**Background**

A hospital group is opening carbon-ion treatment rooms and needs a robotic patient positioning couch. It takes over a lying patient who has been set up elsewhere, carries them to the beam and holds them still. Each room treats about 40 patients a day. Four couches a year are wanted, and the first must be in clinical use early.

**Goals**

- Carry a 150 kg patient whose centre of mass lies 1 m from where the top is held.
- Reach out to 3.0 m from the middle of the couch's pit with the held end of the top.
- Take over the loaded top with its face at 1,150 mm above the floor. Offer 500 mm of vertical travel.
- Turn the patient 180° either way, and roll by 20° and pitch by 5° together.
- Place the patient within 0.5 mm.
- Keep at least 1.4 m of the top, from the head end, free of metal.
- Build cost of 180,000 dollars or less.

**Constraints**

- The building can give a pit up to 1.8 m deep and 3 m across. What covers it must be level with the floor and bear 1.5 kN on one foot or wheel.
- Total mass up to 2.5 t, on the pit's floor.
- The clinic's fixtures fit a flat top 400 mm wide.
- Supply: 200 V three-phase, 8 kVA. Drivers and controller stay outside the room, away from stray radiation.
- No single failure may drop the patient. Parts that move near the floor must stop when they touch someone. After a power cut the patient must still be brought out.
- IEC 60601-1 and IEC 60601-2-64 apply.
- The maker is a steel fabrication and machining shop. It has no laminating room, and four units a year pay for no steel moulds.

The designer's answer:

Sizes are in millimetres. Masses of assemblies are estimates until the first unit is weighed.

## What the patient's weight does to the arm

The patient weighs 150 × 9.81 = 1,472 N. With the arm stretched, the load lies 3.72 m from the shoulder and gives 5.5 kN·m. The arm's own weight brings the shoulder's moment to about 16.6 kN·m. This moment and the 0.5 mm decide most of what follows.

## Reaching 3 m without lifting the arm's weight

1. **Shoulder and elbow turn about upright axes.** An arm with level shoulder and elbow axes would need motors and brakes for the whole 16.6 kN·m. Here bearings carry it, and the motors only accelerate the load.
2. **The shoulder rides on a turntable, 660 off its centre.** The links of 1,500 and 1,220 reach only 2,720 from a fixed shoulder. The turntable makes that 3,380. Longer links would do it too, but would raise the moment on the shoulder's bearing.
3. **The lift stands in the pit.** Its tower is about 1.2 m tall. On the floor it would raise the top by as much, far above the 1,150 docking height. In a pit 1,560 deep, the top's face starts at 1,125.
4. **Twist, tilt and table turn form the wrist.** Twist and tilt move ±25°, which covers 20° of roll with 5° of pitch.

## Drives: what each axis needs and gets

For the upright axes I take full speed in one second at full stretch, with estimated moments of inertia.

| Axis | Needs | Rated |
|---|---|---|
| Turntable, 6°/s | 8,000 kg·m² × 0.105 = 840 N·m | 2,970 N·m |
| Lift, 50 mm/s | 1,230 kg × 9.81 = 12 kN | 18 kN |
| Shoulder, 7°/s | 4,600 × 0.122 = 560 N·m | 3,040 N·m |
| Elbow, 10°/s | 1,130 × 0.175 = 200 N·m | 960 N·m |
| Twist, tilt, 3°/s | 1,472 × (1.0 cos 25° + 0.61 sin 25°) = 1,710 N·m, about 2,000 with the top | 2,370 and 2,560 N·m |
| Table turn, 7°/s | 1,472 × 1.0 × sin 35° = 840 N·m with twist and tilt both at 25°, about 1,000 with the top | 1,260 N·m |

5. **Cycloidal reducers on all joints from the shoulder on.** Their own bearings take the tilting moment, 20 kN·m at the shoulder against 16.6. Shoulder and elbow share one size, which serves the price.
6. **A second encoder on every output.** One arcminute at the shoulder is 2,720 × 0.00029 = 0.8 at the wrist, already more than the 0.5 allowed.
7. **Two turntable pinions driven against each other.** Each lies on its own flank of the 140-tooth ring, which takes out the backlash.

## Steel from the pit to the elbow

8. **Welded S355, milled after welding.** The mass limit leaves room for steel. The price aim rules out a 2 m casting for the low link, because four a year would not repay its pattern. The link is a box 480 wide and 240 high, of 10 thick plates and 8 thick walls. Where windows leave 240 of each plate, the full 16.6 kN·m gives 26 MPa.
9. **A Ø420 column with a 10 wall carries the shoulder.** The stress is 16.6 × 10⁶ / 1.29 × 10⁶ = 13 MPa, and about twice that beside its two windows.
10. **The carriage runs on two size 55 roller rails with four blocks.** The stretched arm loads a block with about (16.6 + 12 × 0.59) / 0.356 / 2 = 33 kN.
11. **Nine radial joists of 40 × 80 × 5 tube carry the floor.** From the crown's edge they stand out 852, so 1.5 kN at the rim gives 1,278 N·m / 18.8 cm³ = 68 MPa.

## Elbow to wrist

12. **Elbow housing and forearm are ductile iron sand castings.** They are hollow bodies with several mouths, and a sand casting needs only a pattern and core boxes. The tilt housing is cast in A356, because it hangs at the arm's end. Fork, cheeks and gear cases are milled 6061.

## A top that the beam can pass

13. **Two bought 2 mm carbon-epoxy sheets on a foam core, in a formed polycarbonate shell.** The shop cannot laminate, and bonding flat sheet needs no mould. At the metal root the patient gives 1,472 × 0.675 = 993 N·m. Over 62 between the sheets, on average, and 740 mm² of section that is 22 MPa. Core and top sheet run the whole length at full width: guards 10 thick, let into the ends, would leave only 370 between them. Two hook-and-loop straps without metal, which come in the couch's box and go round the top, hold arms and feet when it rolls.
14. **An aluminium insert only at the root.** It ends 325 from the table-turn axis, which leaves 1,580 free of metal.

## Holding on when something fails

15. **Three spring-closed locks on two release channels.** If only the far lock holds, it sees 1,472 × 822 / 303 = 4.0 kN from the patient. The other two alone see up to 5.3 kN from the same load. Each is rated 12 kN.
16. **Second brakes where the patient could fall.** Twist, tilt and table turn have two each, on the motor. Each of the twist's must hold 2,000 / 1,379 = 1.45 N·m alone, which its order has to state. With only one at the table turn, its failure would let a rolled top swing. That top puts 1,000 / 1,379 = 0.73 N·m on the motor, and each brake holds 1.27. With both the motor is 150 long and ends 21 below the tilt axis, inside a barrel whose wall lies 136 from that axis. The lift has one in its motor and one of 60 N·m on the screw itself, which needs 12,000 × 0.010 / 2π = 19 N·m. A safety nut sits under the ball nut. After a power cut, a battery in the drivers' cabinet runs the axes at creep speed.
17. **Switching foam round the low link and the wrist's drum.** The hood floats on twelve springs and has 38 to give before it meets the skirt's ledge. The link must stop within that, less the 7 in which the foam trips; its stopping distance has to be worked out, then tested.

## Cables past seven axes

Cables lie in a spiral under the turntable, hang in a loop to the carriage, run through the hollow shoulder, elbow and twist, and pass beside the tilt drive. At the elbow, 150° over 660 is 230° a metre, in torsion cable made for 360. A slip ring passes the table turn. Motor power and signals have separate cables, and earth goes from link to link past each bearing.

## Making

- **Laser- or plasma-cut and rolled plate, welded:** pit frame, tower, carriage, low link. Seats are milled after stress relief, so plates that carry guides start at 25.
- **Sawn tube and bar:** joists, trimmer, kerbs.
- **Turned, hobbed, induction-hardened 42CrMo4:** pinions and wheels.
- **Vacuum-formed or hot-bent ABS:** hood, bands, lid, sleeves, drum. The formed ones need at least 1.5° of draft, and all need only cheap tools, which serves the price.
- **Sintered PA12:** wrist covers, whose dish and bosses would not leave a mould.
- **Rolled or cut sheet:** column jacket, side panel, skirt, floor panels, whose recess for the wiper is milled.
- **Bought:** motors, reducers, slewing ring, rails, ball screw, encoders, locks, load cells, foam bumpers.

## Assembly and service

1. Anchor the pit frame; fit slewing ring, deck and turntable motors.
2. With the tower on its back, fit rails, carriage and ball screw; then bolt the tower to the deck.
3. Set the lantern in resin, true to the rails. Add thrust bearing, brake, lift motor, shoulder drive and column jacket.
4. Lay the floor.
5. Join upper and low link on trestles, then bolt the arm to the shoulder.
6. Build the wrist and holder, pull in the cables, and test brakes and stop circuit.
7. Fit the remaining covers, dock the top, proof-load it and map it with a laser tracker.

For service the elbow's side panel comes off first, as it covers the screws; then the upper band lifts off with its lid. The shoulder motor comes out through a window in the column.

## Check against the brief

| Target | Verdict |
|---|---|
| 150 kg at 1 m | Met for drives and shoulder bearing: twist, the tightest drive, needs about 2,000 of 2,370 N·m, the bearing 16.6 of 20 kN·m. The wrist's gear trains aren't proven yet; proof load to be tested |
| 3.0 m reach | Met: 3,380 |
| Docking at 1,150; 500 travel | Met: face from 1,125 to 1,725 |
| Turn 180° | Met: ±180° |
| 20° roll with 5° pitch | Missed in one pose: turned back over the elbow, the top has almost no clearance left, so the safety controller bars it. Elsewhere the ±25° of twist and tilt cover it. What needs this pose must be reached with the arm folded another way; whether that always works has to be worked out |
| 0.5 mm | To be tested |
| 1.4 m free of metal | Met: 1,580 |
| Pit 1.8 m deep, 3 m across | Met: 1,560 and 2,560 |
| Pit's cover level, 1.5 kN on it | Level: the rubber wiper round the column, 3 thick, lies in a recess as deep, which leaves 5 of the panels' 8. Joists met; the crown plate under them and the panels between them to be tested |
| 2.5 t | Not certain yet: about 2,200 kg, or 2,350 with the patient, on estimate; to be summed from the parts and weighed |
| Flat top 400 wide | Met over 2,120 of the 2,200, as the corners are rounded; whether the straps hold arms and feet on a rolled top has to be tested |
| 200 V, 8 kVA; drivers outside | Met: the axes' needs above come to about 1.1 kW together; the drivers stand in a cabinet outside the room |
| Single failures, touch, power cut, IEC standards | Two brakes wherever the patient's weight pulls, but the single gear trains of twist, tilt and table turn aren't proven yet, nor are the other parts that hold the patient alone; all else to be tested |
| 180,000 dollars | Not costed, which must be done before release; served by the welded link, shared reducers, formed covers and bonded top |
| 40 patients a day | Not shown: the life of reducers, ball screw, welds and moving cables has to be worked out |
| First in clinical use early | No dates yet: delivery times have to be asked for |

Some weak spots stay open. At full stretch the loaded top sinks by an estimated 15, which the controller must take out using the load cells and the tracker's map; the error that remains has to be worked out. Arm and wrist have no hard stops, so the safety controller limits them from both encoders of each axis; either this is shown to satisfy IEC 60601-1, or stops must be added. Behind the two brakes of twist, tilt and table turn a single gear train each holds the patient, so its safety factor must be proven, as must those of the reducers' bearings, the lift's screw, the welds and the castings. Any part that falls short of what IEC 60601-1 asks of a support with no backup must be made larger; in the wrist that adds weight at the arm's end. The model below has no such larger parts, no straps and no cabinet with drivers, battery and safety controller yet, and it can't be released until all these parts are proven and the straps tested.

design.py (build123d, millimetres) builds the pieces and their assembly, and ends with product, the parts list, where each made piece names the folder of its shop programs. Part 1 of 5:

FILE: design.py
"""Seven-axis SCARA patient couch for a carbon-ion treatment room.

Turntable and lift stand in a pit; shoulder, elbow, twist, tilt and table turn work above the room's floor.
z = 0 is the bottom of the pit, and +x runs along the tabletop toward the feet.
"""
import functools
import math
from contextlib import contextmanager
from types import SimpleNamespace as Sizes

from build123d import *


# ---------------------------------------------------------------- skeleton
FLOOR = 1560  # the room's floor above the bottom of the pit
CRANK, LOW_LINK, UPPER_LINK = 660, 1500, 1220  # turntable to shoulder, shoulder to elbow, elbow to wrist
CRANK_ANGLE, LOW_ANGLE, UPPER_ANGLE = 48, 25, 125
ARM_Z = 615  # the forearm's axis above the room's floor
STROKE, OVERRUN = 600, 6  # the lift's switches open 1.5 past each end of its stroke, and its buffers stand past the overrun
TURNTABLE_SWING, ARM_SWING, WRIST_SWING, TABLE_SWING = 110, 150, 25, 180

# ---------------------------------------------------------------- covers
DRAFT, SHELL, HOOD_WALL = 1.5, 3, 4
LEAN = math.tan(math.radians(DRAFT))
# Low link, heights above the room's floor
HOOD_R, HOOD_RIM, HOOD_TOP, HOOD_EDGE, HOOD_CROWN = 305, 113, 335, 45, 1400
NECK_R, NECK_SEAM, NECK_FLARE = 272, 372, 70
SKIRT_R, SKIRT_Z, SKIRT_ROUND = 293, (15, 136), 6  # the grey skirt is the safety edge: switching foam, which a foot meets from the side and from below
SKIRT_LIP = (300.3, HOOD_RIM + 3)  # radius and underside of the foam's lip, which the floating hood presses when something meets it
SKIRT_BACK_R, SKIRT_T, SKIRT_BACK_Z, LEDGE_R = 243, 3, (25, 158), 262  # the sheet behind the foam, and the ledge on it, which lies 38 behind the hood's wall
SKIRT_LEADS = Sizes(x=(160, LOW_LINK - 160), angles=(20, 160), z=75, d=13)  # each bumper has a lead near both ends
# Elbow, heights from the forearm's axis
ROOT_R, ROOT_TAPER, ROOT_NOSE = 326, 11, 480
ROOT_UP, ROOT_DOWN, ROOT_BARREL, ROOT_EDGE = 206, 190, 175, 42
ROOT_LIP, CREASE = 16, 2  # collars that carry the lid and the neck ring
PANEL_GAP, PANEL_T, PANEL_UP, PANEL_DOWN, PANEL_NOSE = 1.3, 4, 162, 157, 392
BEAD_W, BEAD_T = 14, 4  # the raised rim of the side panel
LID_R, LID_FRONT, LID_CORNER, LID_EDGE = 235, 300, 110, 10
LID_PEAK, LID_RISE, LID_ARCS, LID_CROWN = 130, 52, (2100, 520), 1500
SLEEVE_R, SLEEVE_START = 172, 440
# Wrist, from the wrist's centre: x, half width, half height, corner radius
FORK_ROWS = [(-380, 177, 177, 172), (-325, 182, 182, 177), (-270, 186, 186, 180), (-215, 188, 178, 165),
             (-160, 189, 162, 132), (-105, 190, 152, 105), (-50, 190, 153, 96), (0, 190, 156, 95)]
FORK_JOINT, FORK_SLOT, FORK_SWEEP = -205, (-186, 117, -25), 5  # the covers' joint; the stem's slot; room round the tilted drum
SEAM, PARTING = 3, 1  # between covers that turn on each other; between the halves of one
DRUM_R, DRUM_TOP, DRUM_KNEE, DRUM_FOOT_R, DRUM_FOOT, DRUM_ROUND = 197, 337, 207, 152, 162, 35
DRUM_SKIN, DRUM_SEAM = 5, (235, 2, 1.5)  # the drum's white skin is switching foam, which feels a hand in the wrist's dish; height, width and depth of its seam
SKIN_LEAD = Sizes(angle=155, z=260, head_z=190)  # the holes for the skin's lead in drum and tilt housing
COLLAR_R, COLLAR_T, COLLAR_Z = 172, 2, (343, 412)
COUPLING_R, COUPLING_Z = 180, (395, 440)
TABLE_L, TABLE_W, TABLE_H, TABLE_FOOT = 2200, 400, 70, 295
TABLE_FLAT, TABLE_BILGE, TABLE_CORNER, TABLE_EDGE, TABLE_SKIN = 200, 260, 40, 14, 4
GLUE = 0.1
PLY = 2  # keel strip and top skin
INSERT_X, INSERT_POCKETS = (-325, 235), (-278, -190, -42, 188)
PAD = Sizes(r=178, w=160, proud=0.5, gap=0.3)  # the insert's milled docking face, which comes through ply and shell

# ---------------------------------------------------------------- screws
PITCH = {3: 0.5, 4: 0.7, 5: 0.8, 6: 1, 8: 1.25, 10: 1.5, 12: 1.75, 14: 2, 16: 2, 18: 2.5}
CLEAR = {3: 3.4, 4: 4.5, 5: 5.5, 6: 6.6, 8: 9, 10: 11, 12: 13.5, 14: 15.5, 16: 17.5}
HEAD = {3: 5.5, 4: 7, 5: 8.5, 6: 10, 8: 13, 10: 16, 12: 18, 14: 21, 16: 24}
HEX_KEY = {3: 2.5, 4: 3, 5: 4, 6: 5, 8: 6, 10: 8, 12: 10, 14: 12, 16: 14}
WASHER, WASHER_SEAT = {10: (10.5, 20, 2), 12: (13, 24, 2.5)}, {10: 22, 12: 25}  # ISO 7089, 300 HV; the counterbores that take them
DOWEL, DOWEL_L, DOWEL_SLOT = 10, 20, 12  # ISO 2338; the second pin of a pair stands in a slot
LEAD_IN, PLAY, TIGHT = 0.5, 0.02, 0.005  # chamfer of every seat; what comes off a spigot's radius, or is added under a bearing
PILOT_PLAY, HOUSED = 0.075, 0.015  # off the radius of a pilot whose bore is milled, not bored; off a bearing's seat, P7
PLATE, SKIM, REGISTER = 25, 2, 3  # plates that carry a bearing or guide; the depth of their seats and registers, which are milled after welding
FACED = PLATE - SKIM
LUG = Sizes(t=1, r=2.7, length=18, washer=0.6, pitch=16)  # ring terminal, DIN 46234
STOCK = 3  # on the faces of castings that are milled

# ---------------------------------------------------------------- pit frame
BASE_R, BASE_BORE, BASE_T, ANCHOR_R, ANCHOR_D, ANCHORS = 570, 298, 20, 520, 26, 12  # for M24 anchors
PEDESTAL_R, PEDESTAL_T, DUCT, DUCT_Z, DUCT_ANGLE = 350, 10, (110, 40), 16, 15
TRAY = Sizes(r=322, t=2, bolt_r=312, spiral_r=260)  # on it the harness lies in a spiral, which winds and unwinds with the turntable
DUCT_CLAMP = Sizes(r=434, size=(24, 130, 64), bolt_y=55, z=DUCT_Z + DUCT[1] / 2)  # before the pedestal's duct: it holds the spiral's outer end
RING_Z, RING_SEAT_R, GUSSET = 120, (325, 420), (130, 55, 10)
SLEW = Sizes(module=6, teeth=140, pinion=18, bore_r=310, race_r=370, register_r=372, outer=60, height=83, outer_bolt_r=390, inner_bolt_r=335, bolts=24)
SLEW_INNER = [s * a for s in (1, -1) for a in (7.5, 22.5, 67.5, 82.5, 97.5, 112.5, 127.5, 157.5, 172.5)]
STOP_R, STOP_ANGLE, STOP_Z, SWITCH_Z, STOP_T = 575, TURNTABLE_SWING + 5, 155, 113, 25
BUFFER, SWITCH = (50, 20), Sizes(m=18, tip=9, length=32)  # the switch opens 5 before the buffer is met, which then gives way by half
INLET_R, INLET, SOCKET_Z, SOCKET_DEPTH = 600, (400, 45, 112, 4), 60, 22  # bracket: width, foot, height, sheet
# Bulkhead housings of the heavy rectangular series, sizes 48 B, 24 B and 6 B: no plug fits another's socket
POWER_INLET = Sizes(y=-105, flange=(165, 90), holes=(148, 70), m=6, cut=(120, 80))
SIGNAL_INLET = Sizes(y=62, flange=(140, 43), holes=(130, 32), m=4, cut=(113, 35))
PATIENT_INLET = Sizes(y=168, flange=(43, 80), holes=(32, 70), m=4, cut=(35, 48))
INLETS = {"Inlet socket": POWER_INLET, "Signal socket": SIGNAL_INLET, "Patient socket": PATIENT_INLET}

# ---------------------------------------------------------------- turntable and lift
DECK_Z, DECK_R, DECK_EAR, DECK_DUCT = RING_Z + SLEW.height - REGISTER, 385, [(-150, 345), (-540, 195), (-610, 40)], (-110, 70)
DECK_TOP, KEY_NOTCH, KEY_ANGLE = DECK_Z + PLATE, 30, 97.5  # the turntable brings its two notches over each of the ring's bolts in turn
# Two pinions, ten teeth apart, are driven against each other: each lies on its own flank of the ring, so that the backlash never opens
SLEW_ANGLES, SLEW_SEAT = [180 + side * 5 * 360 / SLEW.teeth for side in (1, -1)], (100, 1)
SLEW_MOTORS = [(SLEW.module * (SLEW.teeth + SLEW.pinion) / 2, a) for a in SLEW_ANGLES]
DISC_R, DISC_T, DISC_SCREWS = 1280, 8, (330, 760, 1200)
JOIST, JOIST_START, JOIST_BOLTS, JOIST_ANGLES = (40, 80, 5), 250, (290, 390), [*(22.5 + 45 * k for k in range(8)), 180]  # the ninth lies under the panels' seam
TRIMMER_X, TRIMMER_SCREWS = 915, (70, 250)  # beyond the column a trimmer and a short joist carry the seam
RIM_R, RIM_T, CROWN_R, CROWN_BORE, CROWN_T = DISC_R - 2, 6, 420, 180, 20
CROWN_Z = FLOOR - DISC_T - JOIST[1] - CROWN_T
# The tower is bolted and dowelled to the deck by its foot, so that the deck's seats are milled with nothing above them
FOOT = Sizes(t=18, sunk=1, pads=[(-280, 235, 250), (146, 235, 315), (146, 255, 210)], opening=(-215, 128, 185), side_y=231)  # pads and opening: x from, x to, half width
FOOT_Z = DECK_TOP - FOOT.sunk
TOWER_BACK, TOWER_Y, TOWER_T, TOWER_Z = -230, 200, 10, FOOT_Z + FOOT.t
TOWER_H = CROWN_Z - TOWER_Z
RAIL_X, RAIL_Y, RAIL_PLATE_Y, RAIL_SLOT = 210, 265, 305, 66
RAIL_BACK = RAIL_X - FACED
RAIL = Sizes(w=53, h=44, z=255, length=1170, pitch=60, count=20, end=15)  # size 55 roller guide
BLOCK = Sizes(w=100, h=80, length=171, holes=37.5, z=(362, 718))
KERB, KERB_GAP = (12, 8), 0.1  # bars that take the guides' side load; the gap to each is filled with resin
SCREW_X, SCREW_R, SCREW_LEAD, SHELF_Z, SHELF_T, SHELF_BACK = 70, 25, 10, 975, 20, -100
NUT = Sizes(r=37.5, flange_r=55, flange=16, body=76, safety=30, bolt_r=46.5, float=0.25)  # DIN 69051, 50 x 10; it finds its place on the screw before it is tightened
ARM = Sizes(w=120, z=(268.5, 290, 348.5), step=128, end=5, flange=(35, 210), root=12, bolt_y=86, bolt_z=(288, 329), dowel_y=40)  # z: underside, nut's seat, top
BUFFER_AT, SWITCH_AT = (155, 0), (165, 45)
LANTERN = Sizes(r=93, h=76, floor=20, hole_r=28, chock=3)  # it is set true to the rails on a bed of resin, and floats by 1.7 on its screws until then
THRUST = Sizes(bore_r=17.5, race_r=27, r=45, h=34, bolt_r=37.5, nut=18)  # ZKLF 3590
FOOT_BEARING, FOOT_FLOAT = (30, 62, 16), 2  # 6206: pressed onto the screw, and free to slide in the deck as the screw grows
FOOT_SEAT_R = FOOT_BEARING[1] / 2 + PLAY / 2  # G7
JOURNAL, COUPLING_L = Sizes(shaft=(28,), key=(8, 3)), 85  # the screw's upper end, with a key 8 x 7 to DIN 6885
BRAKE = Sizes(r=68, h=155, foot=14, head=20, spigot=5, room_r=33)  # a flange module between lantern and gearhead
CARRIAGE_X, CARRIAGE_Y, CARRIAGE_Z, RIB_T, RIB_Z = RAIL_X + BLOCK.h, 322, (262, 780), 20, (368, BLOCK.z[1])
CARRIAGE_BACK = CARRIAGE_X + FACED
COLUMN_R, COLUMN_T, COLUMN_Z, DUCT_MIDDLE = 210, 10, 290, 785
# The column's bevelled end is welded right through to its flange: a fillet of 8 over the bevel, a sealing run inside, tested by ultrasound.
# The 16.6 kN m of the stretched arm give 13 MPa either way in it; it lasts for good under a range of 50. The flange's threads are blind, and end above it.
FLANGE_R, COLUMN_FLANGE, COLUMN_BEVEL, FLANGE_THREAD = COLUMN_R + 10, 38, 8, 25
COLUMN_WINDOWS = [(90, 120, DUCT_MIDDLE - 35, DUCT_MIDDLE + 35), (280, 220, 590, 870)]  # angle, width, from, to: for the cables, and to change the motor
JACKET_T, JACKET_Z, JACKET_SCREW_Z = 1.5, (910, FLOOR + 12), 920  # its seam is open: it springs over the flange's milled rim, where it is taped, and a ring of posts
JACKET_R = FLANGE_R + GLUE + JACKET_T  # it passes the shoulder's drive with 10 to spare
WIPER_W, WIPER_T = 33, 3  # it lies in a recess of the floor panels, level with them
LIFT_SCALE, LIFT_READER, READER_GAP = (STROKE + 80, 12, 2), (40, 24), 1  # both lie on seats that are milled with those of the guides
SCALE_Y, READER_Z, READER_ANGLES, READER_X, READER_BOLTS = 150, 420, (90, 270), RING_SEAT_R[1] + 12, 26  # two heads face each other, so that the ring's runout cancels
LANTERN_Z = SHELF_Z + SHELF_T + LANTERN.chock
THRUST_Z, BRAKE_Z = LANTERN_Z + LANTERN.floor, LANTERN_Z + LANTERN.h
LOCKNUT_Z, LIFT_MOTOR_Z, TOWER_BOARD, TOWER_WINDOWS = THRUST_Z + THRUST.h, BRAKE_Z + BRAKE.h, (-10, 395), (SHELF_Z - 240, SHELF_Z + 240)
LOOP_Y, LOOP_Z, LOOP_EAR = 420, (1090, 690), (224, 60)  # the clamps between which the cables hang from tower to carriage
BUNDLE_WAYS, BUNDLE_BOLTS, BUNDLE_H = ((-22, 38), (20, 32)), [(0, -85), (0, 85)], 20  # the clamp at the spiral's inner end: y and size of each way
CLAMP_WAYS, CLAMP_BOLTS, CLAMP_H = range(-77, 78, 14), [(-94, 0), (94, 0)], 26

# ---------------------------------------------------------------- rotary drives
# z = 0 is the face on which the reducer's case sits; its output looks toward +z, and the motor stands toward +x.
# kit names the gears, tube, seal and encoder that a drive takes; most is the torque that its reducer bears.
LARGE = Sizes(name="Large", kit="Large", ratio=63, flange_r=210, flange=48, body_r=183, body=95, out_r=165, height=120, spigot_r=180,
              bolt=12, bolt_r=197, bolts=(6, 9), bolt_l=140, out_bolt_r=135, out_bolts=(6, 15), recess=6, eye_r=60, opening_r=168,
              tube_r=35, sleeve_r=55, wheel_bolt=6, wheel_bolt_r=46, module=2, wheel=96, pinion=24, face=20,
              cavity=54, case=70, hub=(12, 24, 50), hub_r=20, grub=6, encoder_r=52, ear_r=62, most=4500)
SMALL = Sizes(name="Small", kit="Small", ratio=37, flange_r=133, flange=28, body_r=111, body=70, out_r=95, height=90, spigot_r=110,
              bolt=10, bolt_r=121, bolts=(4, 12), bolt_l=100, out_bolt_r=80, out_bolts=(4, 20), recess=5, eye_r=45, opening_r=102,
              tube_r=25, sleeve_r=40, wheel_bolt=5, wheel_bolt_r=34, module=1.5, wheel=82, pinion=22, face=14,
              cavity=45, case=56, hub=(10, 19, 39), hub_r=14, grub=4, encoder_r=40, ear_r=54, most=2700)
MEDIUM = Sizes(**vars(SMALL) | dict(name="Medium", flange_r=164, body_r=141, out_r=100, spigot_r=138, bolt=12, bolt_r=152, bolt_l=110, out_bolt_r=82, opening_r=134, most=4000))
TILT = Sizes(**vars(SMALL) | dict(name="Tilt", ratio=41, most=4000))  # solid, and so stronger in the same case: no cable passes it
GREASE_PLUG, GREASE_R, GREASE_Z = 12, 85, -27  # a filler and a drain in each gear case
SPIGOT, WHEEL_Z, TUBE_WALL, TUBE_FLANGE, SEAL, ENCODER_H, BACKLASH = 8, -24, 3, (14, 5), (7.5, 8), 16, 0.08
TUBE_SEAL = Sizes(cord=1.5, deep=1.15, wide=2.1, below=10)  # an O-ring seals each cable tube in its output's bore
SLIP_RING = Sizes(r=20, length=150, flange=3, shaft_r=14, flats=22, out=46, post=35, post_r=80, stay=(44, 3))  # in the table turn's tube; a stay holds its shaft
IDLER, IDLER_BEARING = 80, (15, 35, 11)  # 6202
# Servo motors with brake and absolute encoder, 130, 80 and 60 square; head: radius and length of the planetary gearhead
ELBOW_MOTOR = Sizes(frame=130, length=155, head=None, flange=(130, 12), pilot=(110, 6), holes=(145, 8), shaft=(22, 55), key=(8, 3))
SHOULDER_MOTOR = Sizes(**vars(ELBOW_MOTOR) | dict(frame=80, length=150, head=(50, 85)))
SLEW_MOTOR = Sizes(frame=80, length=150, head=(68, 170), flange=(142, 15), pilot=(130, 12), holes=(165, 10), shaft=(40, 100), key=(12, 3))
LIFT_MOTOR = Sizes(frame=130, length=170, head=(68, 100), flange=(142, 15), pilot=(130, 12), holes=(165, 10), shaft=(32, 65), key=(10, 3))
WRIST_MOTOR = Sizes(frame=80, length=150, head=(35, 75), flange=None, pilot=(52, 5), holes=(62, 5), shaft=(16, 36), key=(5, 2))
TURN_MOTOR = Sizes(**vars(WRIST_MOTOR) | dict(frame=60, length=150))  # with its second brake it ends 21 below the tilt axis
LARGE.motor, LARGE.offset = SHOULDER_MOTOR, LARGE.module * (LARGE.wheel + LARGE.pinion) / 2
SMALL.motor = MEDIUM.motor = TILT.motor = WRIST_MOTOR
SMALL.offset = MEDIUM.offset = SMALL.module * (SMALL.wheel + SMALL.pinion) / 2
IDLER_X = SMALL.module * (SMALL.wheel + IDLER) / 2
TILT_MOTOR_X = IDLER_X + SMALL.module * (IDLER + SMALL.pinion) / 2

# ---------------------------------------------------------------- low link's beam
BEAM_R, BEAM_WALL_R, BEAM_T, BEAM_WALL, BEAM_Z = 239.8, 230, 10, 8, (25, 265)
BEAM_RIBS, BEAM_WINDOW, BEAM_HATCH_R = (236, 750, 1264), (300, 240), 170
BEAM_H = BEAM_Z[1] - BEAM_Z[0] - 2 * BEAM_T
SEAT_R, SEAT_T, SEAT_PROUD, SEAT_CLAMP_R = 216, PLATE, 5, 195
BEAM_SLOT = (130, 70)  # the cables' way through ribs and wells
WELL_R, WELL_H = BEAM_HATCH_R + 10, BEAM_H + BEAM_T + SEAT_PROUD - SEAT_T  # a well ties each seat to the opposite plate
WELL_WINDOW = (180, BEAM_SLOT[0], *(WELL_H - (BEAM_H + side * BEAM_SLOT[1]) / 2 for side in (1, -1)))
SKIRT_POST_Z, SKIRT_POSTS, END_ANGLES = 149, (60, 520, 980, 1440), (15, 90, 165)  # below them the skirt's sheet leans on the beam's edge
HOOD_POST_Z, HOOD_POSTS = 222, (150, 750, 1350)
HOOD_MOUNT = Sizes(length=68, r=12, end=(4.5, 4))
SPLICE = Sizes(z=186, h=36, t=6, flat=40, arc=8, screws=9)  # two strips tie hood and cap together, so that they float as one
HOOD_RIBS, HOOD_RIB_T = (0, 250, 500, 750, 1000), 10  # they slide on the beam, and carry the hood and whoever steps on it
SHOULDER_Z = FLOOR + BEAM_Z[0] - SEAT_PROUD + LARGE.recess - LARGE.height
ELBOW_Z = BEAM_Z[1] + SEAT_PROUD - LARGE.recess + LARGE.height

# ---------------------------------------------------------------- upper link and wrist
ROOT_POST, PANEL_POST, SLEEVE_POST, STOUT = 105, 110, 25, 8  # lengths; the long posts have M8 studs
HOUSING_R, HOUSING_H = ROOT_R - SHELL - ROOT_POST - 0.1, ARM_Z - ELBOW_Z - LARGE.case
HOUSING_WALL, HOUSING_FLOOR, HOUSING_FRONT, HOUSING_BULKHEAD, HOUSING_BOARD_X = 10, 30, 330, 28, 232
HOUSING_LUGS, HOUSING_HATCH_R, HOUSING_CLAMP_R = (146, 160, 45, 12), 140, 154  # two ribs and the holes round the hatch hold it on the mill
BRIDGE = Sizes(w=60, bolt_y=180, t=4, way=44, arch=(100, 215))  # across the hatch: it holds the top of the elbow's twisting harness, which arches over it
ROOT_POST_Z, PANEL_POST_Z = 80, -30
FOREARM_R, FOREARM_WALL, FOREARM_FLANGE, FOREARM_SPIGOT, FOREARM_BOLT_R = SLEEVE_R - SHELL - SLEEVE_POST, 10, 28, (100, 6), 116
FOREARM_HEAD, FOREARM_FLARE, FOREARM_WINDOW = 36, 30, (130, 330, 120)  # the flange under the twist; through the window the motor comes off its gearhead
SLEEVE_POSTS = (490, 650)
FORK_BACK, FORK_PLATE, FORK_FRONT, FORK_Y, FORK_Z, FORK_WALL = -340, 30, -262, 125, 105, 22
TWIST_X = UPPER_LINK + FORK_BACK + MEDIUM.recess - MEDIUM.height
FOREARM_L = TWIST_X - MEDIUM.case - HOUSING_FRONT
CHEEK_T, CHEEK_SUNK, CHEEK_DOWELS = 22, 6, [(301, -60), (301, 60)]
CHEEK_BOLTS = [(x, side * z) for x in (322, 280) for side in (-1, 1) for z in (15, 43, 71)]
CHEEK_WAIST, FORK_LEDGE = (210, 61, 100), 16  # let the covers' dish pass
CHEEK_Z, GEAR_ROOM, GEAR_WALL, GEAR_LID = 90, (66, 66, 38), 9, 4
FORK_COVER_BOLT, CHEEK_COVER_ANGLES = (-290, 114), (237, 290, 15)
FORK_BOSS = (55, 32, 4)  # collar's and cheek's bosses before the skin trims them; what the screws grip
BARREL_R, BARREL_WALL, BARREL_Y, BARREL_WEB, STEM = 145, 9, (-108, 112), 15, (240, 40)
CABLE_SLOT = Sizes(y=-58, w=40, below=24)  # round the barrel: the cables pass under the tilt's motor, and run straight in to the axis
TRUNNION = Sizes(r=113, t=12, spigot_r=94, bolt_r=104, journal=(50, 80, 16))  # 6010
TURN_Z, TURN_MOTOR_ANGLE, DRUM_SCREW_Z = 260, -35, 168
HEAD_R, HEAD_TOP = DRUM_FOOT_R - SHELL - 0.6, TURN_Z - SMALL.case
HUB_R, HUB_Z, CELL, CELLS = 146, (345, 370), (25, 25), [(x, y) for x in (-102, 102) for y in (-58, 58)]
LOCK = Sizes(x=(-115, 30, 125), r=30, flange_r=45, flange=12, h=34, bolt_r=37.5, bore_r=12.5)  # the last holds the top alone, and so do the other two
WINDOW, WINDOW_ANGLE = (100, 28, 364), 277  # socket panel: width, height, middle
JUNCTION, AMPLIFIER, BOARD_T, BOARD_POST, AMPLIFIER_Y = (90, 60), (76, 54), 1.6, 6, 80
PORTS, TRUNK_PORTS = [(x, y) for y in (-22, 22) for x in (-12, 12)], [(-37, 0), (37, 0)]  # the junction board's sockets
CELL_PORTS, TABLE_PORT = [(x, y) for x in (-38, 38) for y in (-7, 7)], (0, -27)  # the amplifier's, at its edges
LOCK_PORTS, RELEASE_PORT = [(-22, 27), (-10, 27), (22, 27)], (5, 27)


def sin(a):
    return math.sin(math.radians(a))


def cos(a):
    return math.cos(math.radians(a))


def tan(a):
    return math.tan(math.radians(a))


def polar(r, a):
    return r * cos(a), r * sin(a)


def circle_of(r, count, start=0.0):
    return [polar(r, start + 360 * k / count) for k in range(count)]


def grouped(r, groups, start, each, step):
    """Holes on a circle, in evenly spaced groups."""
    return [polar(r, start + 360 * g / groups + step * (k - (each - 1) / 2)) for g in range(groups) for k in range(each)]


def square_of(x, y, at=(0, 0)):
    return [(at[0] + i * x, at[1] + j * y) for i in (-1, 1) for j in (-1, 1)]


def both_sides(points):
    return [(x, side * y) for x, y in points for side in (1, -1)]


def moved(points, x, y=0.0):
    return [(u + x, v + y) for u, v in points]


# ================================================================ features
# A spot is a Location on a face whose z looks out of the metal: it places the hole, and the screw that goes into it.
STANDING, HANGING = (Align.CENTER, Align.CENTER, Align.MIN), (Align.CENTER, Align.CENTER, Align.MAX)
FLIP = Rot(180, 0, 0)


def above(z, points, frame=Location()):
    return [frame * Pos(x, y, z) for x, y in points]


def below(z, points, frame=Location()):
    return [frame * Pos(x, y, z) * FLIP for x, y in points]


def spot(point, normal):
    return Plane(point, z_dir=normal).location


def around(r, z, angles):
    return [spot((*polar(r, a), z), (*polar(1, a), 0)) for a in angles]


def raised(spots, by):
    return [s * Pos(0, 0, by) for s in spots]


def frame_at(origin, x, z):
    return Plane(origin, x_dir=x, z_dir=z).location


def boss(r, z0, z1, points=((0, 0),), mode=Mode.ADD):
    with Locations(*above(z0, points)):
        Cylinder(r, z1 - z0, align=STANDING, mode=mode)


def bore(r, z0, z1, points=((0, 0),)):
    boss(r, z0, z1, points, Mode.SUBTRACT)


def drill(spots, d, depth):
    with Locations(*raised(spots, 0.5)):
        Cylinder(d / 2, depth + 0.5, align=HANGING, mode=Mode.SUBTRACT)


def tap(spots, m, depth):
    """A thread at its major diameter, with the tap drill running on three pitches."""
    drill(spots, m, depth)
    drill(spots, m - PITCH[m], depth + 3 * PITCH[m])


def counterbore(spots, m, depth):
    drill(spots, CLEAR[m], depth)
    drill(spots, HEAD[m] + 2, m + 0.5)


def locate(spots, along=90):
    """For two dowels: a reamed hole, and a slot that points at it."""
    drill(spots[:1], DOWEL, DOWEL_L / 2 + 0.5)
    with BuildSketch(mode=Mode.PRIVATE) as slot:
        SlotOverall(DOWEL_SLOT, DOWEL + PLAY, rotation=along)
    extrude(spots[1] * slot.sketch, -DOWEL_L / 2 - 0.5, mode=Mode.SUBTRACT)


def grease_port(spots, m, depth):
    """A thread for a plug, and its tap drill on into the grease."""
    drill(spots, m, m + 2 * PITCH[m])
    drill(spots, m - PITCH[m], depth)


def countersink(spots, m, depth):
    """For an ISO 10642 head."""
    drill(spots, CLEAR[m], depth)
    with Locations(*raised(spots, 0.5)):
        Cone(m / 4, 1.12 * m + 0.5, 0.87 * m + 0.5, align=HANGING, mode=Mode.SUBTRACT)


def seat(spots, r, depth):
    """A bore that locates something, with its lead-in."""
    drill(spots, 2 * r, depth)
    with Locations(*spots):
        Cone(r, r + LEAD_IN, LEAD_IN, align=HANGING, mode=Mode.SUBTRACT)


def profile(*points):
    """Half the section of a round piece, as (radius, z)."""
    with BuildSketch(Plane.XZ) as half:
        Polygon(*points, align=None)
    return half.sketch


def teeth(module, count):
    """Involute teeth, 20 degrees, with a tooth on +x."""
    pitch = module * count / 2
    base, tip, root = pitch * cos(20), pitch + module, pitch - 1.25 * module
    involute = lambda r: math.degrees(math.tan(a := math.acos(min(base / r, 1))) - a)
    half = lambda r: 90 / count - math.degrees(BACKLASH * module / 2 / pitch) + involute(pitch) - involute(r)
    top, foot = root + module / 2, 180 / count - math.degrees(0.15 * module / root)
    low, edges = max(base, top), []
    flank = [(r, half(r)) for r in (low, (low + tip) / 2, tip)]
    hollow = [(root, foot), (root + 0.16 * module, 0.735 * half(top) + 0.265 * foot), (top, half(top))]  # as the hob's rounded tip leaves it
    for k in range(count):
        at = lambda p, side, on=0: (*polar(p[0], (k + on) * 360 / count + side * p[1]), 0)
        edges += [Edge.make_three_point_arc(*(at(p, side) for p in arc)) for side in (-1, 1) for arc in (flank, hollow)]
        edges += [Edge.make_line(at(hollow[2], side), at(flank[0], side)) for side in (-1, 1) if low > top]
        edges += [Edge.make_line(at(flank[2], -1), at(flank[2], 1)), Edge.make_line(at(hollow[0], 1), at(hollow[0], -1, 1))]
    return Face(Wire(edges))


def keyway(end, z0, z1):
    """DIN 6885, on +x, for this shaft's end."""
    with Locations((0, 0, z0)):
        Box(end.shaft[0] / 2 + end.key[1] + 0.3, end.key[0], z1 - z0, align=(Align.MIN, Align.CENTER, Align.MIN), mode=Mode.SUBTRACT)


def key(end, z0, z1):
    with Locations((0, 0, z0)):
        Box(end.shaft[0] / 2 + end.key[1], end.key[0] - 2 * PLAY, z1 - z0, align=(Align.MIN, Align.CENTER, Align.MIN))


def shell_of(r, t, height, arc=360.0):
    """Rolled sheet about z, from +x on; a closed shell has its seam there."""
    with BuildPart() as rolled:
        revolve(profile((r - t, 0), (r, 0), (r, height), (r - t, height)), Axis.Z, arc)
    return rolled.part


# ================================================================ outer shapes
# Each takes an inset: 0 gives the outside, the wall's thickness the room inside and the forming tool.
def hood_body(inset=0.0, past=0.0):
    """The low link: a crowned slab with round ends, and the flared foot of the neck."""
    r, rim, crown = HOOD_R - inset + past * LEAN, HOOD_RIM - past, HOOD_CROWN - inset
    with BuildSketch(Plane.YZ) as half:
        Polygon((0, rim), (r, rim), (r - (HOOD_TOP - rim) * LEAN, HOOD_TOP + 1), (0, HOOD_TOP + 1), align=None)
        with Locations((0, HOOD_TOP - HOOD_CROWN)):
            Circle(crown, mode=Mode.INTERSECT)
        fillet(half.vertices().sort_by(Axis.X)[-2], HOOD_EDGE - inset)
    top = NECK_SEAM + past
    with BuildSketch(Plane.XZ) as neck:
        with BuildLine():
            wall = PolarLine((NECK_R - inset - past * LEAN, top), top - HOOD_TOP - 8, 270 + DRAFT)
            flare = JernArc(wall @ 1, wall % 1, NECK_FLARE + inset, 32)
            back = JernArc(flare @ 1, flare % 1, NECK_FLARE / 3 - inset, -30)
            foot = HOOD_TOP - 80
            Polyline(back @ 1, ((back @ 1).X + 2, foot), (0, foot), (0, top), wall @ 0)
        make_face()
    with BuildPart() as hood:
        revolve(half.sketch, Axis.Z, 180)
        extrude(half.sketch, LOW_LINK / 2, dir=(1, 0, 0))
        extrude(mirror(half.sketch, Plane.XZ, mode=Mode.PRIVATE), LOW_LINK / 2, dir=(1, 0, 0))
        mirror(about=Plane.YZ.offset(LOW_LINK / 2))
        add(Pos(LOW_LINK, 0) * revolve(neck.sketch, Axis.Z, mode=Mode.PRIVATE))
        fillet(hood.edges(Select.NEW), 12 + inset)
    return hood.part


def flank(r, x):
    """Half width at x of the elbow's plan, whose flanks leave a circle of radius r."""
    return r / cos(ROOT_TAPER) - x * tan(ROOT_TAPER)


def egg(r, front, corner=0):
    """The elbow's plan: round behind, with flanks that close in toward the forearm."""
    x, y = polar(r, 90 - ROOT_TAPER)
    with BuildSketch() as plan:
        with BuildLine():
            ThreePointArc((x, y), (-r, 0), (x, -y))
            Polyline((x, -y), (front, -flank(r, front)), (front, flank(r, front)), (x, y))
        make_face()
        if corner:
            fillet(plan.vertices().group_by(Axis.X)[-1], corner)
    return plan.sketch


def root_body(height, lip, inset=0.0, past=0.0):
    """Half of the elbow's frame, from its parting up: a drum that ends in a barrel round the forearm, with a collar of radius lip."""
    top, nose, r = height - inset, ROOT_NOSE - inset - 4, ROOT_R - inset + past * LEAN
    with BuildSketch(Plane.XZ) as side:
        Polygon((-ROOT_R - 20, -past), (nose + past * LEAN, -past), (nose - top * LEAN, top), (-ROOT_R - 20, top), align=None)
        fillet(side.vertices().group_by(Axis.Y)[-1].sort_by(Axis.X)[-1], ROOT_BARREL - inset)
    with BuildPart() as root:
        extrude(Pos(0, 0, -past) * egg(r, ROOT_NOSE + 40), height + past + 10, taper=DRAFT)
        extrude(side.sketch, ROOT_R + 20, both=True, mode=Mode.INTERSECT)
        flanks = root.faces().filter_by(lambda f: f.geom_type == GeomType.CONE or abs(f.normal_at().Y) > 0.9)
        others = [e for f in root.faces() - flanks if f.center().Z > 1 - past for e in f.edges()]
        fillet([e for e in others if e in flanks.edges()], ROOT_EDGE - inset)
        extrude(Plane.YZ.offset(ROOT_R / 2) * arch(SLEEVE_R + SHELL + 1 - inset, past), ROOT_NOSE - ROOT_R / 2 + past)
        with Locations((0, 0, height - 10)):
            Cone(lip - inset + 10 * LEAN, lip - inset - (ROOT_LIP + past) * LEAN, ROOT_LIP + past + 10, align=STANDING)
        fillet(root.edges().filter_by_position(Axis.Z, top - 0.1, top + 0.1).filter_by(GeomType.CIRCLE).filter_by(lambda e: e.radius < lip + 1), CREASE + inset)
    return root.part


def arch(r, past=0.0):
    """Half a circle on straight feet that lean by the draft, and run on past the parting."""
    x, y = polar(r, DRAFT)
    foot = x + (y + past) * LEAN
    with BuildSketch() as half:
        with BuildLine():
            ThreePointArc((x, y), (0, r), (-x, y))
            Polyline((-x, y), (-foot, -past), (foot, -past), (x, y))
        make_face()
    return half.sketch


def lid_body(inset=0.0, past=0.0):
    """The elbow's lid: a hump that rises slowly from behind and falls toward the forearm."""
    behind, before = LID_ARCS
    with BuildLine(Plane.XZ) as ridge:
        CenterArc((LID_PEAK, LID_RISE - behind), behind, 101, -11)
        CenterArc((LID_PEAK, LID_RISE - before), before, 90, -25)
    across = Plane(ridge.line @ 0, x_dir=(0, 1, 0), z_dir=ridge.line % 0)
    with BuildSketch(across) as crown:
        with Locations((0, -100)):
            Rectangle(2 * LID_R + 40, 240)
        with Locations((0, -LID_CROWN)):
            Circle(LID_CROWN - inset, mode=Mode.INTERSECT)
    below = 30
    with BuildPart() as lid:
        spread = below * tan(2 * DRAFT) - inset
        extrude(Pos(0, 0, -below) * egg(LID_R + spread, LID_FRONT + spread, LID_CORNER + spread), LID_RISE + 2 * below, taper=2 * DRAFT)
        sweep(crown.sketch, ridge.line, mode=Mode.INTERSECT)
        tops = lid.faces().filter_by(lambda f: f.normal_at().Z > 0.8)
        fillet([e for e in tops.edges() if sum(e in f.edges() for f in tops) == 1], LID_EDGE - inset)
        split(bisect_by=Plane.XY.offset(-past))
    return lid.part


def fork_section(x, wide, high, corner, inset):
    wide, high, past = wide - inset, high - inset, inset
    with BuildSketch(Plane.YZ.offset(x)) as section:
        Polygon((-past, -high - past * LEAN), (wide, -high + wide * LEAN), (wide, high - wide * LEAN), (-past, high + past * LEAN), align=None)
        fillet(section.vertices().group_by(Axis.X)[-1], corner - inset)
    return section.sketch


@functools.cache
def fork_body(inset=0.0):
    """The +y half of the wrist: a swelling collar, a waist and a round cheek."""
    sections = [fork_section(*row, inset) for row in FORK_ROWS]
    with BuildPart() as fork:
        loft(sections)
        revolve(split(sections[-1], Plane.XY, mode=Mode.PRIVATE), Axis.Y, 180)
    return fork.part


def drum_body(inset=0.0, past=0.0):
    """The wrist's drum: upright, on a foot that draws in toward the stem."""
    r, slope = DRUM_R - inset, math.radians(35)
    knee_r = r - (DRUM_TOP - DRUM_KNEE) * LEAN
    knee = DRUM_KNEE + inset * math.tan(math.pi / 4 - slope / 2)
    foot_r = DRUM_FOOT_R - inset
    foot = knee - (knee_r - foot_r) * math.tan(slope)
    with BuildSketch(Plane.XZ) as profile:
        Polygon((0, DRUM_FOOT - past), (foot_r - (foot - DRUM_FOOT + past) * LEAN, DRUM_FOOT - past), (foot_r, foot), (knee_r, knee),
                (r + past * LEAN, DRUM_TOP + past), (0, DRUM_TOP + past), align=None)
        fillet(profile.vertices().sort_by(Axis.X)[-2], DRUM_ROUND - inset)
    with BuildPart() as drum:
        revolve(profile.sketch, Axis.Z)
    return drum.part


def table_plan(inset=0.0):
    with BuildSketch() as plan:
        with Locations((TABLE_FOOT - TABLE_L / 2, 0)):
            RectangleRounded(TABLE_L - 2 * inset, TABLE_W - 2 * inset, TABLE_CORNER - inset)
    return plan.sketch


def table_section(inset):
    """Across the table: a flat keel and two arcs that rise to the sides."""
    with BuildSketch(Plane.YZ.offset(TABLE_FOOT + 20)) as section:
        with Locations((0, TABLE_BILGE)):
            SlotCenterToCenter(TABLE_FLAT, 2 * (TABLE_BILGE - inset))
    return section.sketch


def table_body(inset=0.0, past=0.0):
    """The tabletop's underside; z = 0 at its keel."""
    with BuildPart() as table:
        extrude(Pos(0, 0, TABLE_H + past) * table_plan(inset - past * LEAN), -(TABLE_H + past + 5), taper=DRAFT)
        extrude(table_section(inset), -(TABLE_L + 40), mode=Mode.INTERSECT)
        below = table.faces().filter_by(lambda f: f.normal_at().Z < -0.8)
        fillet([e for e in below.edges() if sum(e in f.edges() for f in below) == 1], TABLE_EDGE - inset)
    return table.part


def panel_outline(inset=0.0):
    """A wing of the elbow's side panel, along the flank: it ends in a U."""
    low, high, nose = inset - PANEL_DOWN, PANEL_UP - inset, PANEL_NOSE - inset
    with BuildSketch() as wing:
        Polygon((0, low), (nose, low), (nose, high), (0, high), align=None)
        fillet(wing.vertices().group_by(Axis.X)[-1], (high - low) / 2 - 1)
    return wing.sketch


# ================================================================ bought parts
@functools.cache
def make_screw(m, length):
    """ISO 4762."""
    r, head = m / 2, HEAD[m] / 2
    with BuildPart() as screw:
        revolve(profile((0, -length), (r - 0.6, -length), (r, 0.6 - length), (r, 0), (head, 0), (head, 0.9 * m), (head - 0.1 * m, m), (0, m)), Axis.Z)
        with BuildSketch(Plane.XY.offset(m)):
            RegularPolygon(HEX_KEY[m] / 2, 6, major_radius=False)
        extrude(amount=-0.55 * m, mode=Mode.SUBTRACT)
    return screw.part


@functools.cache
def make_button_screw(m, length):
    """ISO 7380."""
    r, head, h = m / 2, 0.95 * m, 0.55 * m
    with BuildPart() as screw:
        with BuildSketch(Plane.XZ):
            with BuildLine():
                Polyline((0.42 * m, h), (0, h), (0, -length), (r - 0.6, -length), (r, 0.6 - length), (r, 0), (head, 0), (head, 0.15 * h))
                RadiusArc((head, 0.15 * h), (0.42 * m, h), -m)
            make_face()
        revolve(axis=Axis.Z)
        with BuildSketch(Plane.XY.offset(h)):
            RegularPolygon(0.3 * m, 6, major_radius=False)
        extrude(amount=-0.3 * m, mode=Mode.SUBTRACT)
    return screw.part


def make_sunk_screw(m, length):
    """ISO 10642."""
    with BuildPart() as screw:
        revolve(profile((0, -length), (m / 2 - 0.6, -length), (m / 2, 0.6 - length), (m / 2, -0.62 * m), (1.12 * m, 0), (0, 0)), Axis.Z)
        with BuildSketch():
            RegularPolygon(m / 3, 6, major_radius=False)
        extrude(amount=-0.4 * m, mode=Mode.SUBTRACT)
    return screw.part


@functools.cache
def make_set_screw(m, length):
    """ISO 4026."""
    with BuildPart() as screw:
        revolve(profile((0, -length), (0.32 * m, -length), (m / 2, 0.18 * m - length), (m / 2, 0), (0, 0)), Axis.Z)
        with BuildSketch():
            RegularPolygon(m / 4, 6, major_radius=False)
        extrude(amount=-0.4 * m, mode=Mode.SUBTRACT)
    return screw.part


def make_washer(m):
    d, outside, t = WASHER[m]
    with BuildPart() as washer:
        boss(outside / 2, 0, t)
        bore(d / 2, 0, t)
    return washer.part


def make_dowel():
    with BuildPart() as pin:
        Cylinder(DOWEL / 2, DOWEL_L, align=STANDING)
        chamfer(pin.edges().filter_by(GeomType.CIRCLE), 1)
    return pin.part


def make_post(m, length, d=5):
    """Hexagon spacer: a stud of d below, a thread of m above."""
    with BuildPart() as post:
        with BuildSketch():
            RegularPolygon(0.8 * d, 6, major_radius=False)
        extrude(amount=length)
        revolve(profile((0, 0), (0.7 * d, 0), (d, 0.3 * d), (d, length - 0.3 * d), (0.7 * d, length), (0, length)), Axis.Z, mode=Mode.INTERSECT)
        boss(d / 2, -min(1.4 * d, 10), 0)
        bore(m / 2, length - min(2.2 * m, length - 1), length)
    return post.part


def make_hood_mount():
    """A coil spring between two threaded ends: a stud below, a thread above."""
    s, (r, h) = HOOD_MOUNT, HOOD_MOUNT.end
    with BuildPart() as mount:
        boss(r, 0, s.length)
        boss(s.r, h, s.length - h)
        boss(2.5, -7, 0)
        bore(2, s.length - 9, s.length)
        bore(s.r - 1.6, 3 * h, s.length - 3 * h)
    return mount.part


def make_bearing_ring(sizes, outer, groove=0):
    """One ring of a ball bearing, with half of the balls' room. groove: how deep the balls stand in the outer ring, which they carry where it floats."""
    r0, r1, w = sizes[0] / 2, sizes[1] / 2, sizes[2]
    race = r0 + 0.32 * (r1 - r0)
    with BuildPart() as ring:
        boss(r1 if outer else race, 0, w)
        bore(race + 0.05 if outer else r0, 0, w)
        if groove and outer:
            bore(race + groove + 0.05, w / 4 - 0.02, 3 * w / 4 + 0.02)
        elif groove:
            revolve(profile((race, w / 4), (race + groove, w / 4), (race + groove, 3 * w / 4), (race, 3 * w / 4)), Axis.Z)
    return ring.part


def make_o_ring(size):
    with BuildPart() as ring:
        Torus(size.spigot_r - 2 + 1.25, 1.25)
    return ring.part


def make_tube_o_ring(size):
    with BuildPart() as ring:
        Torus(size.tube_r - TUBE_SEAL.cord / 2, TUBE_SEAL.cord / 2)
    return ring.part


def make_lip_seal(size):
    r, (w, h) = size.tube_r - PLAY, SEAL
    with BuildPart() as seal:
        revolve(profile((r + 2, 0), (size.tube_r + w, 0), (size.tube_r + w, h), (r + w - 1.5, h), (r + w - 1.5, 2), (r + 3, 2), (r + 2, 6), (r, 5.5), (r, 4.5)), Axis.Z)
    return seal.part


def case_bolts(size):
    return grouped(size.bolt_r, 4, 45, *size.bolts)


def case_dowels(size):
    return circle_of(size.bolt_r, 2, 90)


def output_bolts(size):
    return grouped(size.out_bolt_r, 3, 0, *size.out_bolts)


def output_dowel(size):
    return [(-size.out_bolt_r, 0)]


def tube_bolts(size):
    return circle_of(size.tube_r + 9, 3)


def wheel_bolts(size):
    return circle_of(size.wheel_bolt_r, 6)


def make_reducer_case(size):
    """Pin ring with its flange, main bearings and oil seal."""
    s, gap, pilot = size, size.out_r + 0.05, size.spigot_r - PILOT_PLAY
    with BuildPart() as case:
        revolve(profile((s.sleeve_r + 1, -SPIGOT), (s.spigot_r - 1, -SPIGOT), (pilot, 1 - SPIGOT), (pilot, -5.7), (s.spigot_r - 2, -5.7),
                        (s.spigot_r - 2, -2.3), (pilot, -2.3), (pilot, 0), (s.flange_r, 0), (s.flange_r, s.flange), (s.body_r, s.flange),
                        (s.body_r, s.body - 8), (s.body_r - 6, s.body - 8), (s.body_r - 6, s.body), (gap, s.body), (gap, 50.05), (gap + 8, 50.05), (gap + 8, 14.95),
                        (gap, 14.95), (gap, -3), (s.sleeve_r + 1, -3)), Axis.Z)
        drill(above(s.flange, case_bolts(s)), CLEAR[s.bolt], s.flange)
    return case.part


def make_reducer_output(size):
    """Carrier with its three crankshafts and two cycloid discs."""
    s, r, gap = size, size.out_r - PILOT_PLAY, size.sleeve_r + 0.05
    with BuildPart() as carrier:
        revolve(profile((gap, 0), (r, 0), (r, 15), (r + 8, 15), (r + 8, 50), (r, 50), (r, s.height - 1), (r - 1, s.height), (s.tube_r, s.height),
                        (s.tube_r, 45), (gap, 45), (gap, 30.05), (gap + 4, 30.05), (gap + 4, 14.95), (gap, 14.95)), Axis.Z)
        drill(above(s.height, output_bolts(s)), s.bolt, 22)
        drill(above(s.height, output_dowel(s)), DOWEL, DOWEL_L / 2)
        if s is TILT:
            boss(s.tube_r, 45, s.height)
        else:
            seat(above(s.height, [(0, 0)]), s.tube_r, 1)
            drill(above(s.height, tube_bolts(s)), 4, 10)
        drill(above(s.height, circle_of(0.58 * s.out_r, 3, 60)), 0.26 * s.out_r, 12)  # crankshaft seats
    return carrier.part


def make_reducer_input(size):
    """Sun gear of the first stage."""
    s, r = size, size.sleeve_r
    with BuildPart() as sleeve:
        revolve(profile((s.tube_r + 3, WHEEL_Z), (r - PLAY, WHEEL_Z), (r - PLAY, 15), (r + 4, 15), (r + 4, 30), (r, 30), (r, 44), (s.tube_r + 3, 44)), Axis.Z)
        if s is TILT:
            boss(s.tube_r + 3, WHEEL_Z, 44)
        drill(below(WHEEL_Z, wheel_bolts(s)), s.wheel_bolt, 14)
    return sleeve.part


def motor_bolts(motor):
    return circle_of(motor.holes[0] / 2, 4, 45)


def motor_plugs(motor):
    """The ends of the power and the encoder plug, on the motor's side."""
    back = -motor.length - (motor.head[1] if motor.head else 0)
    reach, (turn, off) = motor.frame / 2 + (25 if motor.frame > 100 else 12), (45, 26) if motor is LIFT_MOTOR else (0, 0)  # off: clear of the screw below
    return [Rot(0, 0, turn) * spot((side * off, reach, back + part * motor.length), (0, 1, 0)) for side, part in ((1, 0.45), (-1, 0.1))]


def make_motor(motor):
    """Housing with stator, brake, encoder and gearhead; z = 0 is its mounting face."""
    frame, front = motor.frame, -motor.head[1] if motor.head else 0
    back, turn = front - motor.length, 45 if motor is LIFT_MOTOR else 0
    with BuildPart() as case:
        with BuildSketch(Plane.XY.offset(front)):
            RectangleRounded(frame, frame, 0.15 * frame, rotation=turn)
        extrude(amount=-12)
        with BuildSketch(Plane.XY.offset(front - 12)):
            RectangleRounded(frame, frame, 0.15 * frame, rotation=turn)
            with PolarLocations(0.6 * frame, 4, 45 + turn):
                Circle(0.125 * frame, mode=Mode.SUBTRACT)
        extrude(amount=12 - 0.8 * motor.length)
        boss(0.42 * frame, back, back + 0.2 * motor.length)
        if motor.head:
            boss(motor.head[0], front, 0)
        if motor.head and motor.flange:
            with BuildSketch():
                RectangleRounded(motor.flange[0], motor.flange[0], 0.15 * motor.flange[0])
            extrude(amount=-motor.flange[1])
        boss(motor.pilot[0] / 2 - PLAY, 0, motor.pilot[1])
        with Locations(*motor_plugs(motor)):
            Cylinder(0.08 * frame, 0.15 * frame + (25 if frame > 100 else 12), align=HANGING)
        m = motor.holes[1]
        drill(above(0, motor_bolts(motor)), *((CLEAR[m], motor.flange[1]) if motor.flange else (m, 12)))
        bore(motor.shaft[0] / 2 + 0.05, back + 10, motor.pilot[1])
        bore(0.27 * frame + 0.05, front - 0.6 * motor.length - 0.05, front - 19.95)
    return case.part


def make_motor_shaft(motor):
    """Rotor and keyed output shaft."""
    (d, length), front = motor.shaft, -motor.head[1] if motor.head else 0
    with BuildPart() as shaft:
        boss(d / 2 - 0.01, front - motor.length + 11, length)
        chamfer(shaft.edges().sort_by(Axis.Z)[-1], LEAD_IN)
        boss(0.27 * motor.frame, front - 0.6 * motor.length, front - 20)
        key(motor, motor.pilot[1] + 5, length - 2)
    return shaft.part


def encoder_ears(size):
    return circle_of(size.ear_r, 2, 90)


def make_encoder(size):
    """Absolute ring encoder: its housing, which hangs under z = 0."""
    with BuildPart() as housing:
        boss(size.encoder_r, -ENCODER_H, 0)
        with BuildSketch():
            SlotCenterToCenter(2 * size.ear_r, 14, rotation=90)
        extrude(amount=-4)
        bore(size.tube_r + 6.5, -ENCODER_H, 0)
        drill(above(0, encoder_ears(size)), CLEAR[4], 4)
    return housing.part


def make_encoder_ring(size):
    with BuildPart() as ring:
        boss(size.tube_r + 6, -ENCODER_H - 9, -2)
        bore(size.tube_r, -ENCODER_H - 9, 0)
        drill(around(size.tube_r + 6, -ENCODER_H - 4.5, [0]), 4, 7)
    return ring.part

def make_slip_ring():
    """Its housing, with the brushes; z = 0 under its flange, which lies on the cable tube's."""
    s = SLIP_RING
    with BuildPart() as housing:
        boss(SMALL.tube_r + TUBE_FLANGE[0], 0, s.flange)
        boss(SMALL.tube_r - TUBE_WALL - PLAY, -8, 0)
        boss(s.r, -s.length, 0)
        bore(s.shaft_r + 0.05, -s.length, -10)
        bore(s.shaft_r + 3.05, 9.95 - s.length, -19.95)
        drill(above(s.flange, tube_bolts(SMALL)), CLEAR[4], s.flange)
    return housing.part


def slip_ring_flats(play=0.0):
    with BuildSketch() as section:
        Circle(SLIP_RING.shaft_r + play)
        Rectangle(SLIP_RING.flats + 2 * play, 4 * SLIP_RING.shaft_r, mode=Mode.INTERSECT)
    return section.sketch


def make_slip_ring_shaft():
    s = SLIP_RING
    with BuildPart() as shaft:
        boss(s.shaft_r, -s.length - s.out / 2, -11)
        boss(s.shaft_r + 3, 10 - s.length, -20)
        extrude(Pos(0, 0, -s.length - s.out) * slip_ring_flats(), s.out / 2)
    return shaft.part


def slew_outer_bolts():
    return circle_of(SLEW.outer_bolt_r, SLEW.bolts, 180 / SLEW.bolts)


def slew_inner_bolts():
    return [polar(SLEW.inner_bolt_r, a) for a in SLEW_INNER]


def make_slewing_outer():
    with BuildPart() as ring:
        extrude(teeth(SLEW.module, SLEW.teeth), SLEW.outer, dir=(0, 0, 1))
        bore(SLEW.race_r + 0.05, 0, SLEW.outer)
        bore(SLEW.race_r + 8.05, 24.95, 45.05)
        bore(SLEW.register_r, 0, REGISTER + 2)
        drill(above(SLEW.outer, slew_outer_bolts()), CLEAR[16], SLEW.outer)
    return ring.part


def make_slewing_inner():
    r = SLEW.race_r
    with BuildPart() as ring:
        revolve(profile((SLEW.bore_r, 10), (r, 10), (r, 25), (r + 8, 25), (r + 8, 45), (r, 45), (r, SLEW.height), (SLEW.bore_r, SLEW.height)), Axis.Z)
        drill(above(SLEW.height, slew_inner_bolts()), 16, 32)
    return ring.part


def rail_section(play=0.0):
    w, h = RAIL.w / 2 + play, RAIL.h + play
    side = [(w, 0), (w, 12), (w - 7, 19), (w - 7, 27), (w, 34), (w, h - 5), (w - 5, h)]
    with BuildSketch(Plane.YZ) as section:
        Polygon(*side, *[(-y, z) for y, z in reversed(side)], align=None)
    return section.sketch


def rail_bolts():
    return [(RAIL.end + RAIL.pitch * k, 0) for k in range(RAIL.count)]


def make_rail():
    with BuildPart() as rail:
        extrude(rail_section(), RAIL.length, dir=(1, 0, 0))
        drill(above(RAIL.h, rail_bolts()), 16, RAIL.h)
        drill(above(RAIL.h, rail_bolts()), 23, 20)
    return rail.part


def make_block():
    with BuildPart() as block:
        with Locations((0, 0, 13)):
            Box(BLOCK.length - 40, BLOCK.w, BLOCK.h - 13, align=STANDING)
            Box(BLOCK.length, BLOCK.w - 4, BLOCK.h - 19, align=STANDING)  # end caps and wipers
        extrude(rail_section(0.04), BLOCK.length, both=True, mode=Mode.SUBTRACT)
        drill(above(BLOCK.h, square_of(BLOCK.holes, BLOCK.holes)), 12, 18)
    return block.part


SCREW_END, COUPLING_FOOT = LIFT_MOTOR_Z - LIFT_MOTOR.shaft[1] - 2, LIFT_MOTOR_Z - LIFT_MOTOR.pilot[1] - 0.5 - COUPLING_L


def make_ball_screw():
    """Ends machined by its maker; z from the bottom of the pit."""
    foot, low, top, r = FOOT_BEARING[0] / 2 + TIGHT, DECK_TOP - FOOT_BEARING[2], LOCKNUT_Z + THRUST.nut, JOURNAL.shaft[0] / 2 - 0.01
    with BuildPart() as screw:
        revolve(profile((0, low), (foot - 1, low), (foot, low + 1), (foot, DECK_TOP), (foot + 4, DECK_TOP), (foot + 4, DECK_TOP + 3), (SCREW_R, DECK_TOP + 3),
                        (SCREW_R, THRUST_Z - 20), (SCREW_R - 3, THRUST_Z - 20), (SCREW_R - 3, THRUST_Z), (THRUST.bore_r, THRUST_Z), (THRUST.bore_r, top),
                        (r, top), (r, SCREW_END), (0, SCREW_END)), Axis.Z)
        key(JOURNAL, top + 2, SCREW_END - 2)
    return screw.part


def nut_bolts():
    return grouped(NUT.bolt_r, 2, 90, 4, 30)


def make_ball_nut():
    """z = 0 is the flange's face, on which the carriage rests. If it loses its balls, it lands on the safety nut under it."""
    low = -NUT.flange - NUT.safety
    with BuildPart() as nut:
        boss(NUT.r - PLAY, low, NUT.body)
        boss(NUT.flange_r, -NUT.flange, 0)
        bore(SCREW_R + 0.05, low, NUT.body)
        drill(above(0, nut_bolts()), CLEAR[10], NUT.flange)
    return nut.part


def make_chock():
    with BuildPart() as chock:
        boss(LANTERN.r, 0, LANTERN.chock)
        bore(NUT.flange_r + 2, 0, LANTERN.chock)
        drill(above(LANTERN.chock, motor_bolts(LIFT_MOTOR)), CLEAR[10], LANTERN.chock)
    return chock.part


def make_thrust_outer():
    with BuildPart() as ring:
        boss(THRUST.r - PLAY, 0, THRUST.h)
        bore(THRUST.race_r + 0.05, 0, THRUST.h)
        bore(THRUST.race_r + 3.05, 9.95, THRUST.h - 9.95)
        drill(above(THRUST.h, circle_of(THRUST.bolt_r, 8, 22.5)), CLEAR[8], THRUST.h)
    return ring.part


def make_thrust_inner():
    with BuildPart() as ring:
        boss(THRUST.race_r, 0, THRUST.h)
        boss(THRUST.race_r + 3, 10, THRUST.h - 10)
        bore(THRUST.bore_r, 0, THRUST.h)
    return ring.part


def make_locknut():
    with BuildPart() as nut:
        boss(THRUST.race_r - 1, 0, THRUST.nut)
        bore(THRUST.bore_r, 0, THRUST.nut)
        with PolarLocations(THRUST.race_r - 1, 4, 45):
            Box(5, 5, 2 * THRUST.nut, mode=Mode.SUBTRACT)
    return nut.part


def make_coupling():
    step = LIFT_MOTOR_Z - LIFT_MOTOR.shaft[1] - PLAY - COUPLING_FOOT  # the motor's shaft keeps it down on the brake's hub
    with BuildPart() as coupling:
        revolve(profile((0, 0), (30, 0), (30, step - 6), (27, step - 6), (27, step + 6), (30, step + 6), (30, COUPLING_L), (0, COUPLING_L)), Axis.Z)
        bore(JOURNAL.shaft[0] / 2, 0, step)
        bore(LIFT_MOTOR.shaft[0] / 2, step, COUPLING_L)
        keyway(JOURNAL, 0, step)
        keyway(LIFT_MOTOR, step, COUPLING_L)
    return coupling.part


def brake_bolts():
    return circle_of(LIFT_MOTOR.holes[0] / 2, 4)


def make_brake():
    """Spring-applied: it holds the screw itself, past gearhead and coupling. z = 0 is its lower flange."""
    s, side, (pilot, deep) = BRAKE, LIFT_MOTOR.flange[0], LIFT_MOTOR.pilot
    with BuildPart() as brake:
        boss(pilot / 2 - PLAY, -s.spigot, 0)
        boss(LANTERN.r, 0, s.foot)
        boss(s.r, 0, s.h)
        with BuildSketch(Plane.XY.offset(s.h)):
            RectangleRounded(side, side, 0.15 * side)
        extrude(amount=-s.head)
        bore(s.room_r, -s.spigot, s.h)
        bore(50.05, 15.95, 24.05)
        seat(above(s.h, [(0, 0)]), pilot / 2, deep + 0.5)
        drill(above(s.foot, brake_bolts()), CLEAR[10], s.foot)
        drill(above(s.h, motor_bolts(LIFT_MOTOR)), 10, s.head)
    return brake.part


def make_brake_disc():
    low, high = LOCKNUT_Z + THRUST.nut - BRAKE_Z, COUPLING_FOOT - BRAKE_Z
    with BuildPart() as disc:
        boss(24, low, high)
        boss(50, 16, 24)
        bore(JOURNAL.shaft[0] / 2, low, high)
        keyway(JOURNAL, low, high)
    return disc.part


def make_buffer():
    with BuildPart() as buffer:
        Cylinder(BUFFER[0] / 2, BUFFER[1], align=STANDING)
        fillet(buffer.edges().sort_by(Axis.Z)[-1], 3)
        boss(5, -15, 0)
    return buffer.part


def make_limit_switch():
    """Inductive; it looks along +z, and is set by its thread and nut."""
    with BuildPart() as switch:
        boss(SWITCH.m / 2, -SWITCH.length, SWITCH.tip)
        with BuildSketch():
            RegularPolygon(12, 6, major_radius=False)
        extrude(amount=4)
    return switch.part


def make_ring_scale():
    return shell_of(RING_SEAT_R[1] + 0.55, 0.5, 14)


def make_ring_reader():
    """Reading head on its arm; it hangs under z = 0."""
    drop = DECK_Z - RING_Z + 20
    with BuildPart() as reader:
        with BuildSketch(Plane.XZ):
            Polygon((0, 0), (24, 0), (24, -drop), (-10.5, -drop), (-10.5, 14 - drop), (0, 14 - drop), align=None)
        extrude(amount=20, both=True)
        drill(above(0, [(12, y * READER_BOLTS / 2) for y in (-1, 1)]), 5, 12)
    return reader.part


def make_lift_scale():
    with BuildPart() as scale_strip:
        Box(*LIFT_SCALE, align=STANDING)
    return scale_strip.part


def make_lift_reader():
    with BuildPart() as reader:
        Box(*LIFT_READER, BLOCK.h - LIFT_SCALE[2] - READER_GAP, align=HANGING)
        drill(above(0, [(x * READER_BOLTS / 2, 0) for x in (-1, 1)]), 5, 14)
    return reader.part


def socket_bolts(inlet):
    return square_of(inlet.holes[0] / 2, inlet.holes[1] / 2)
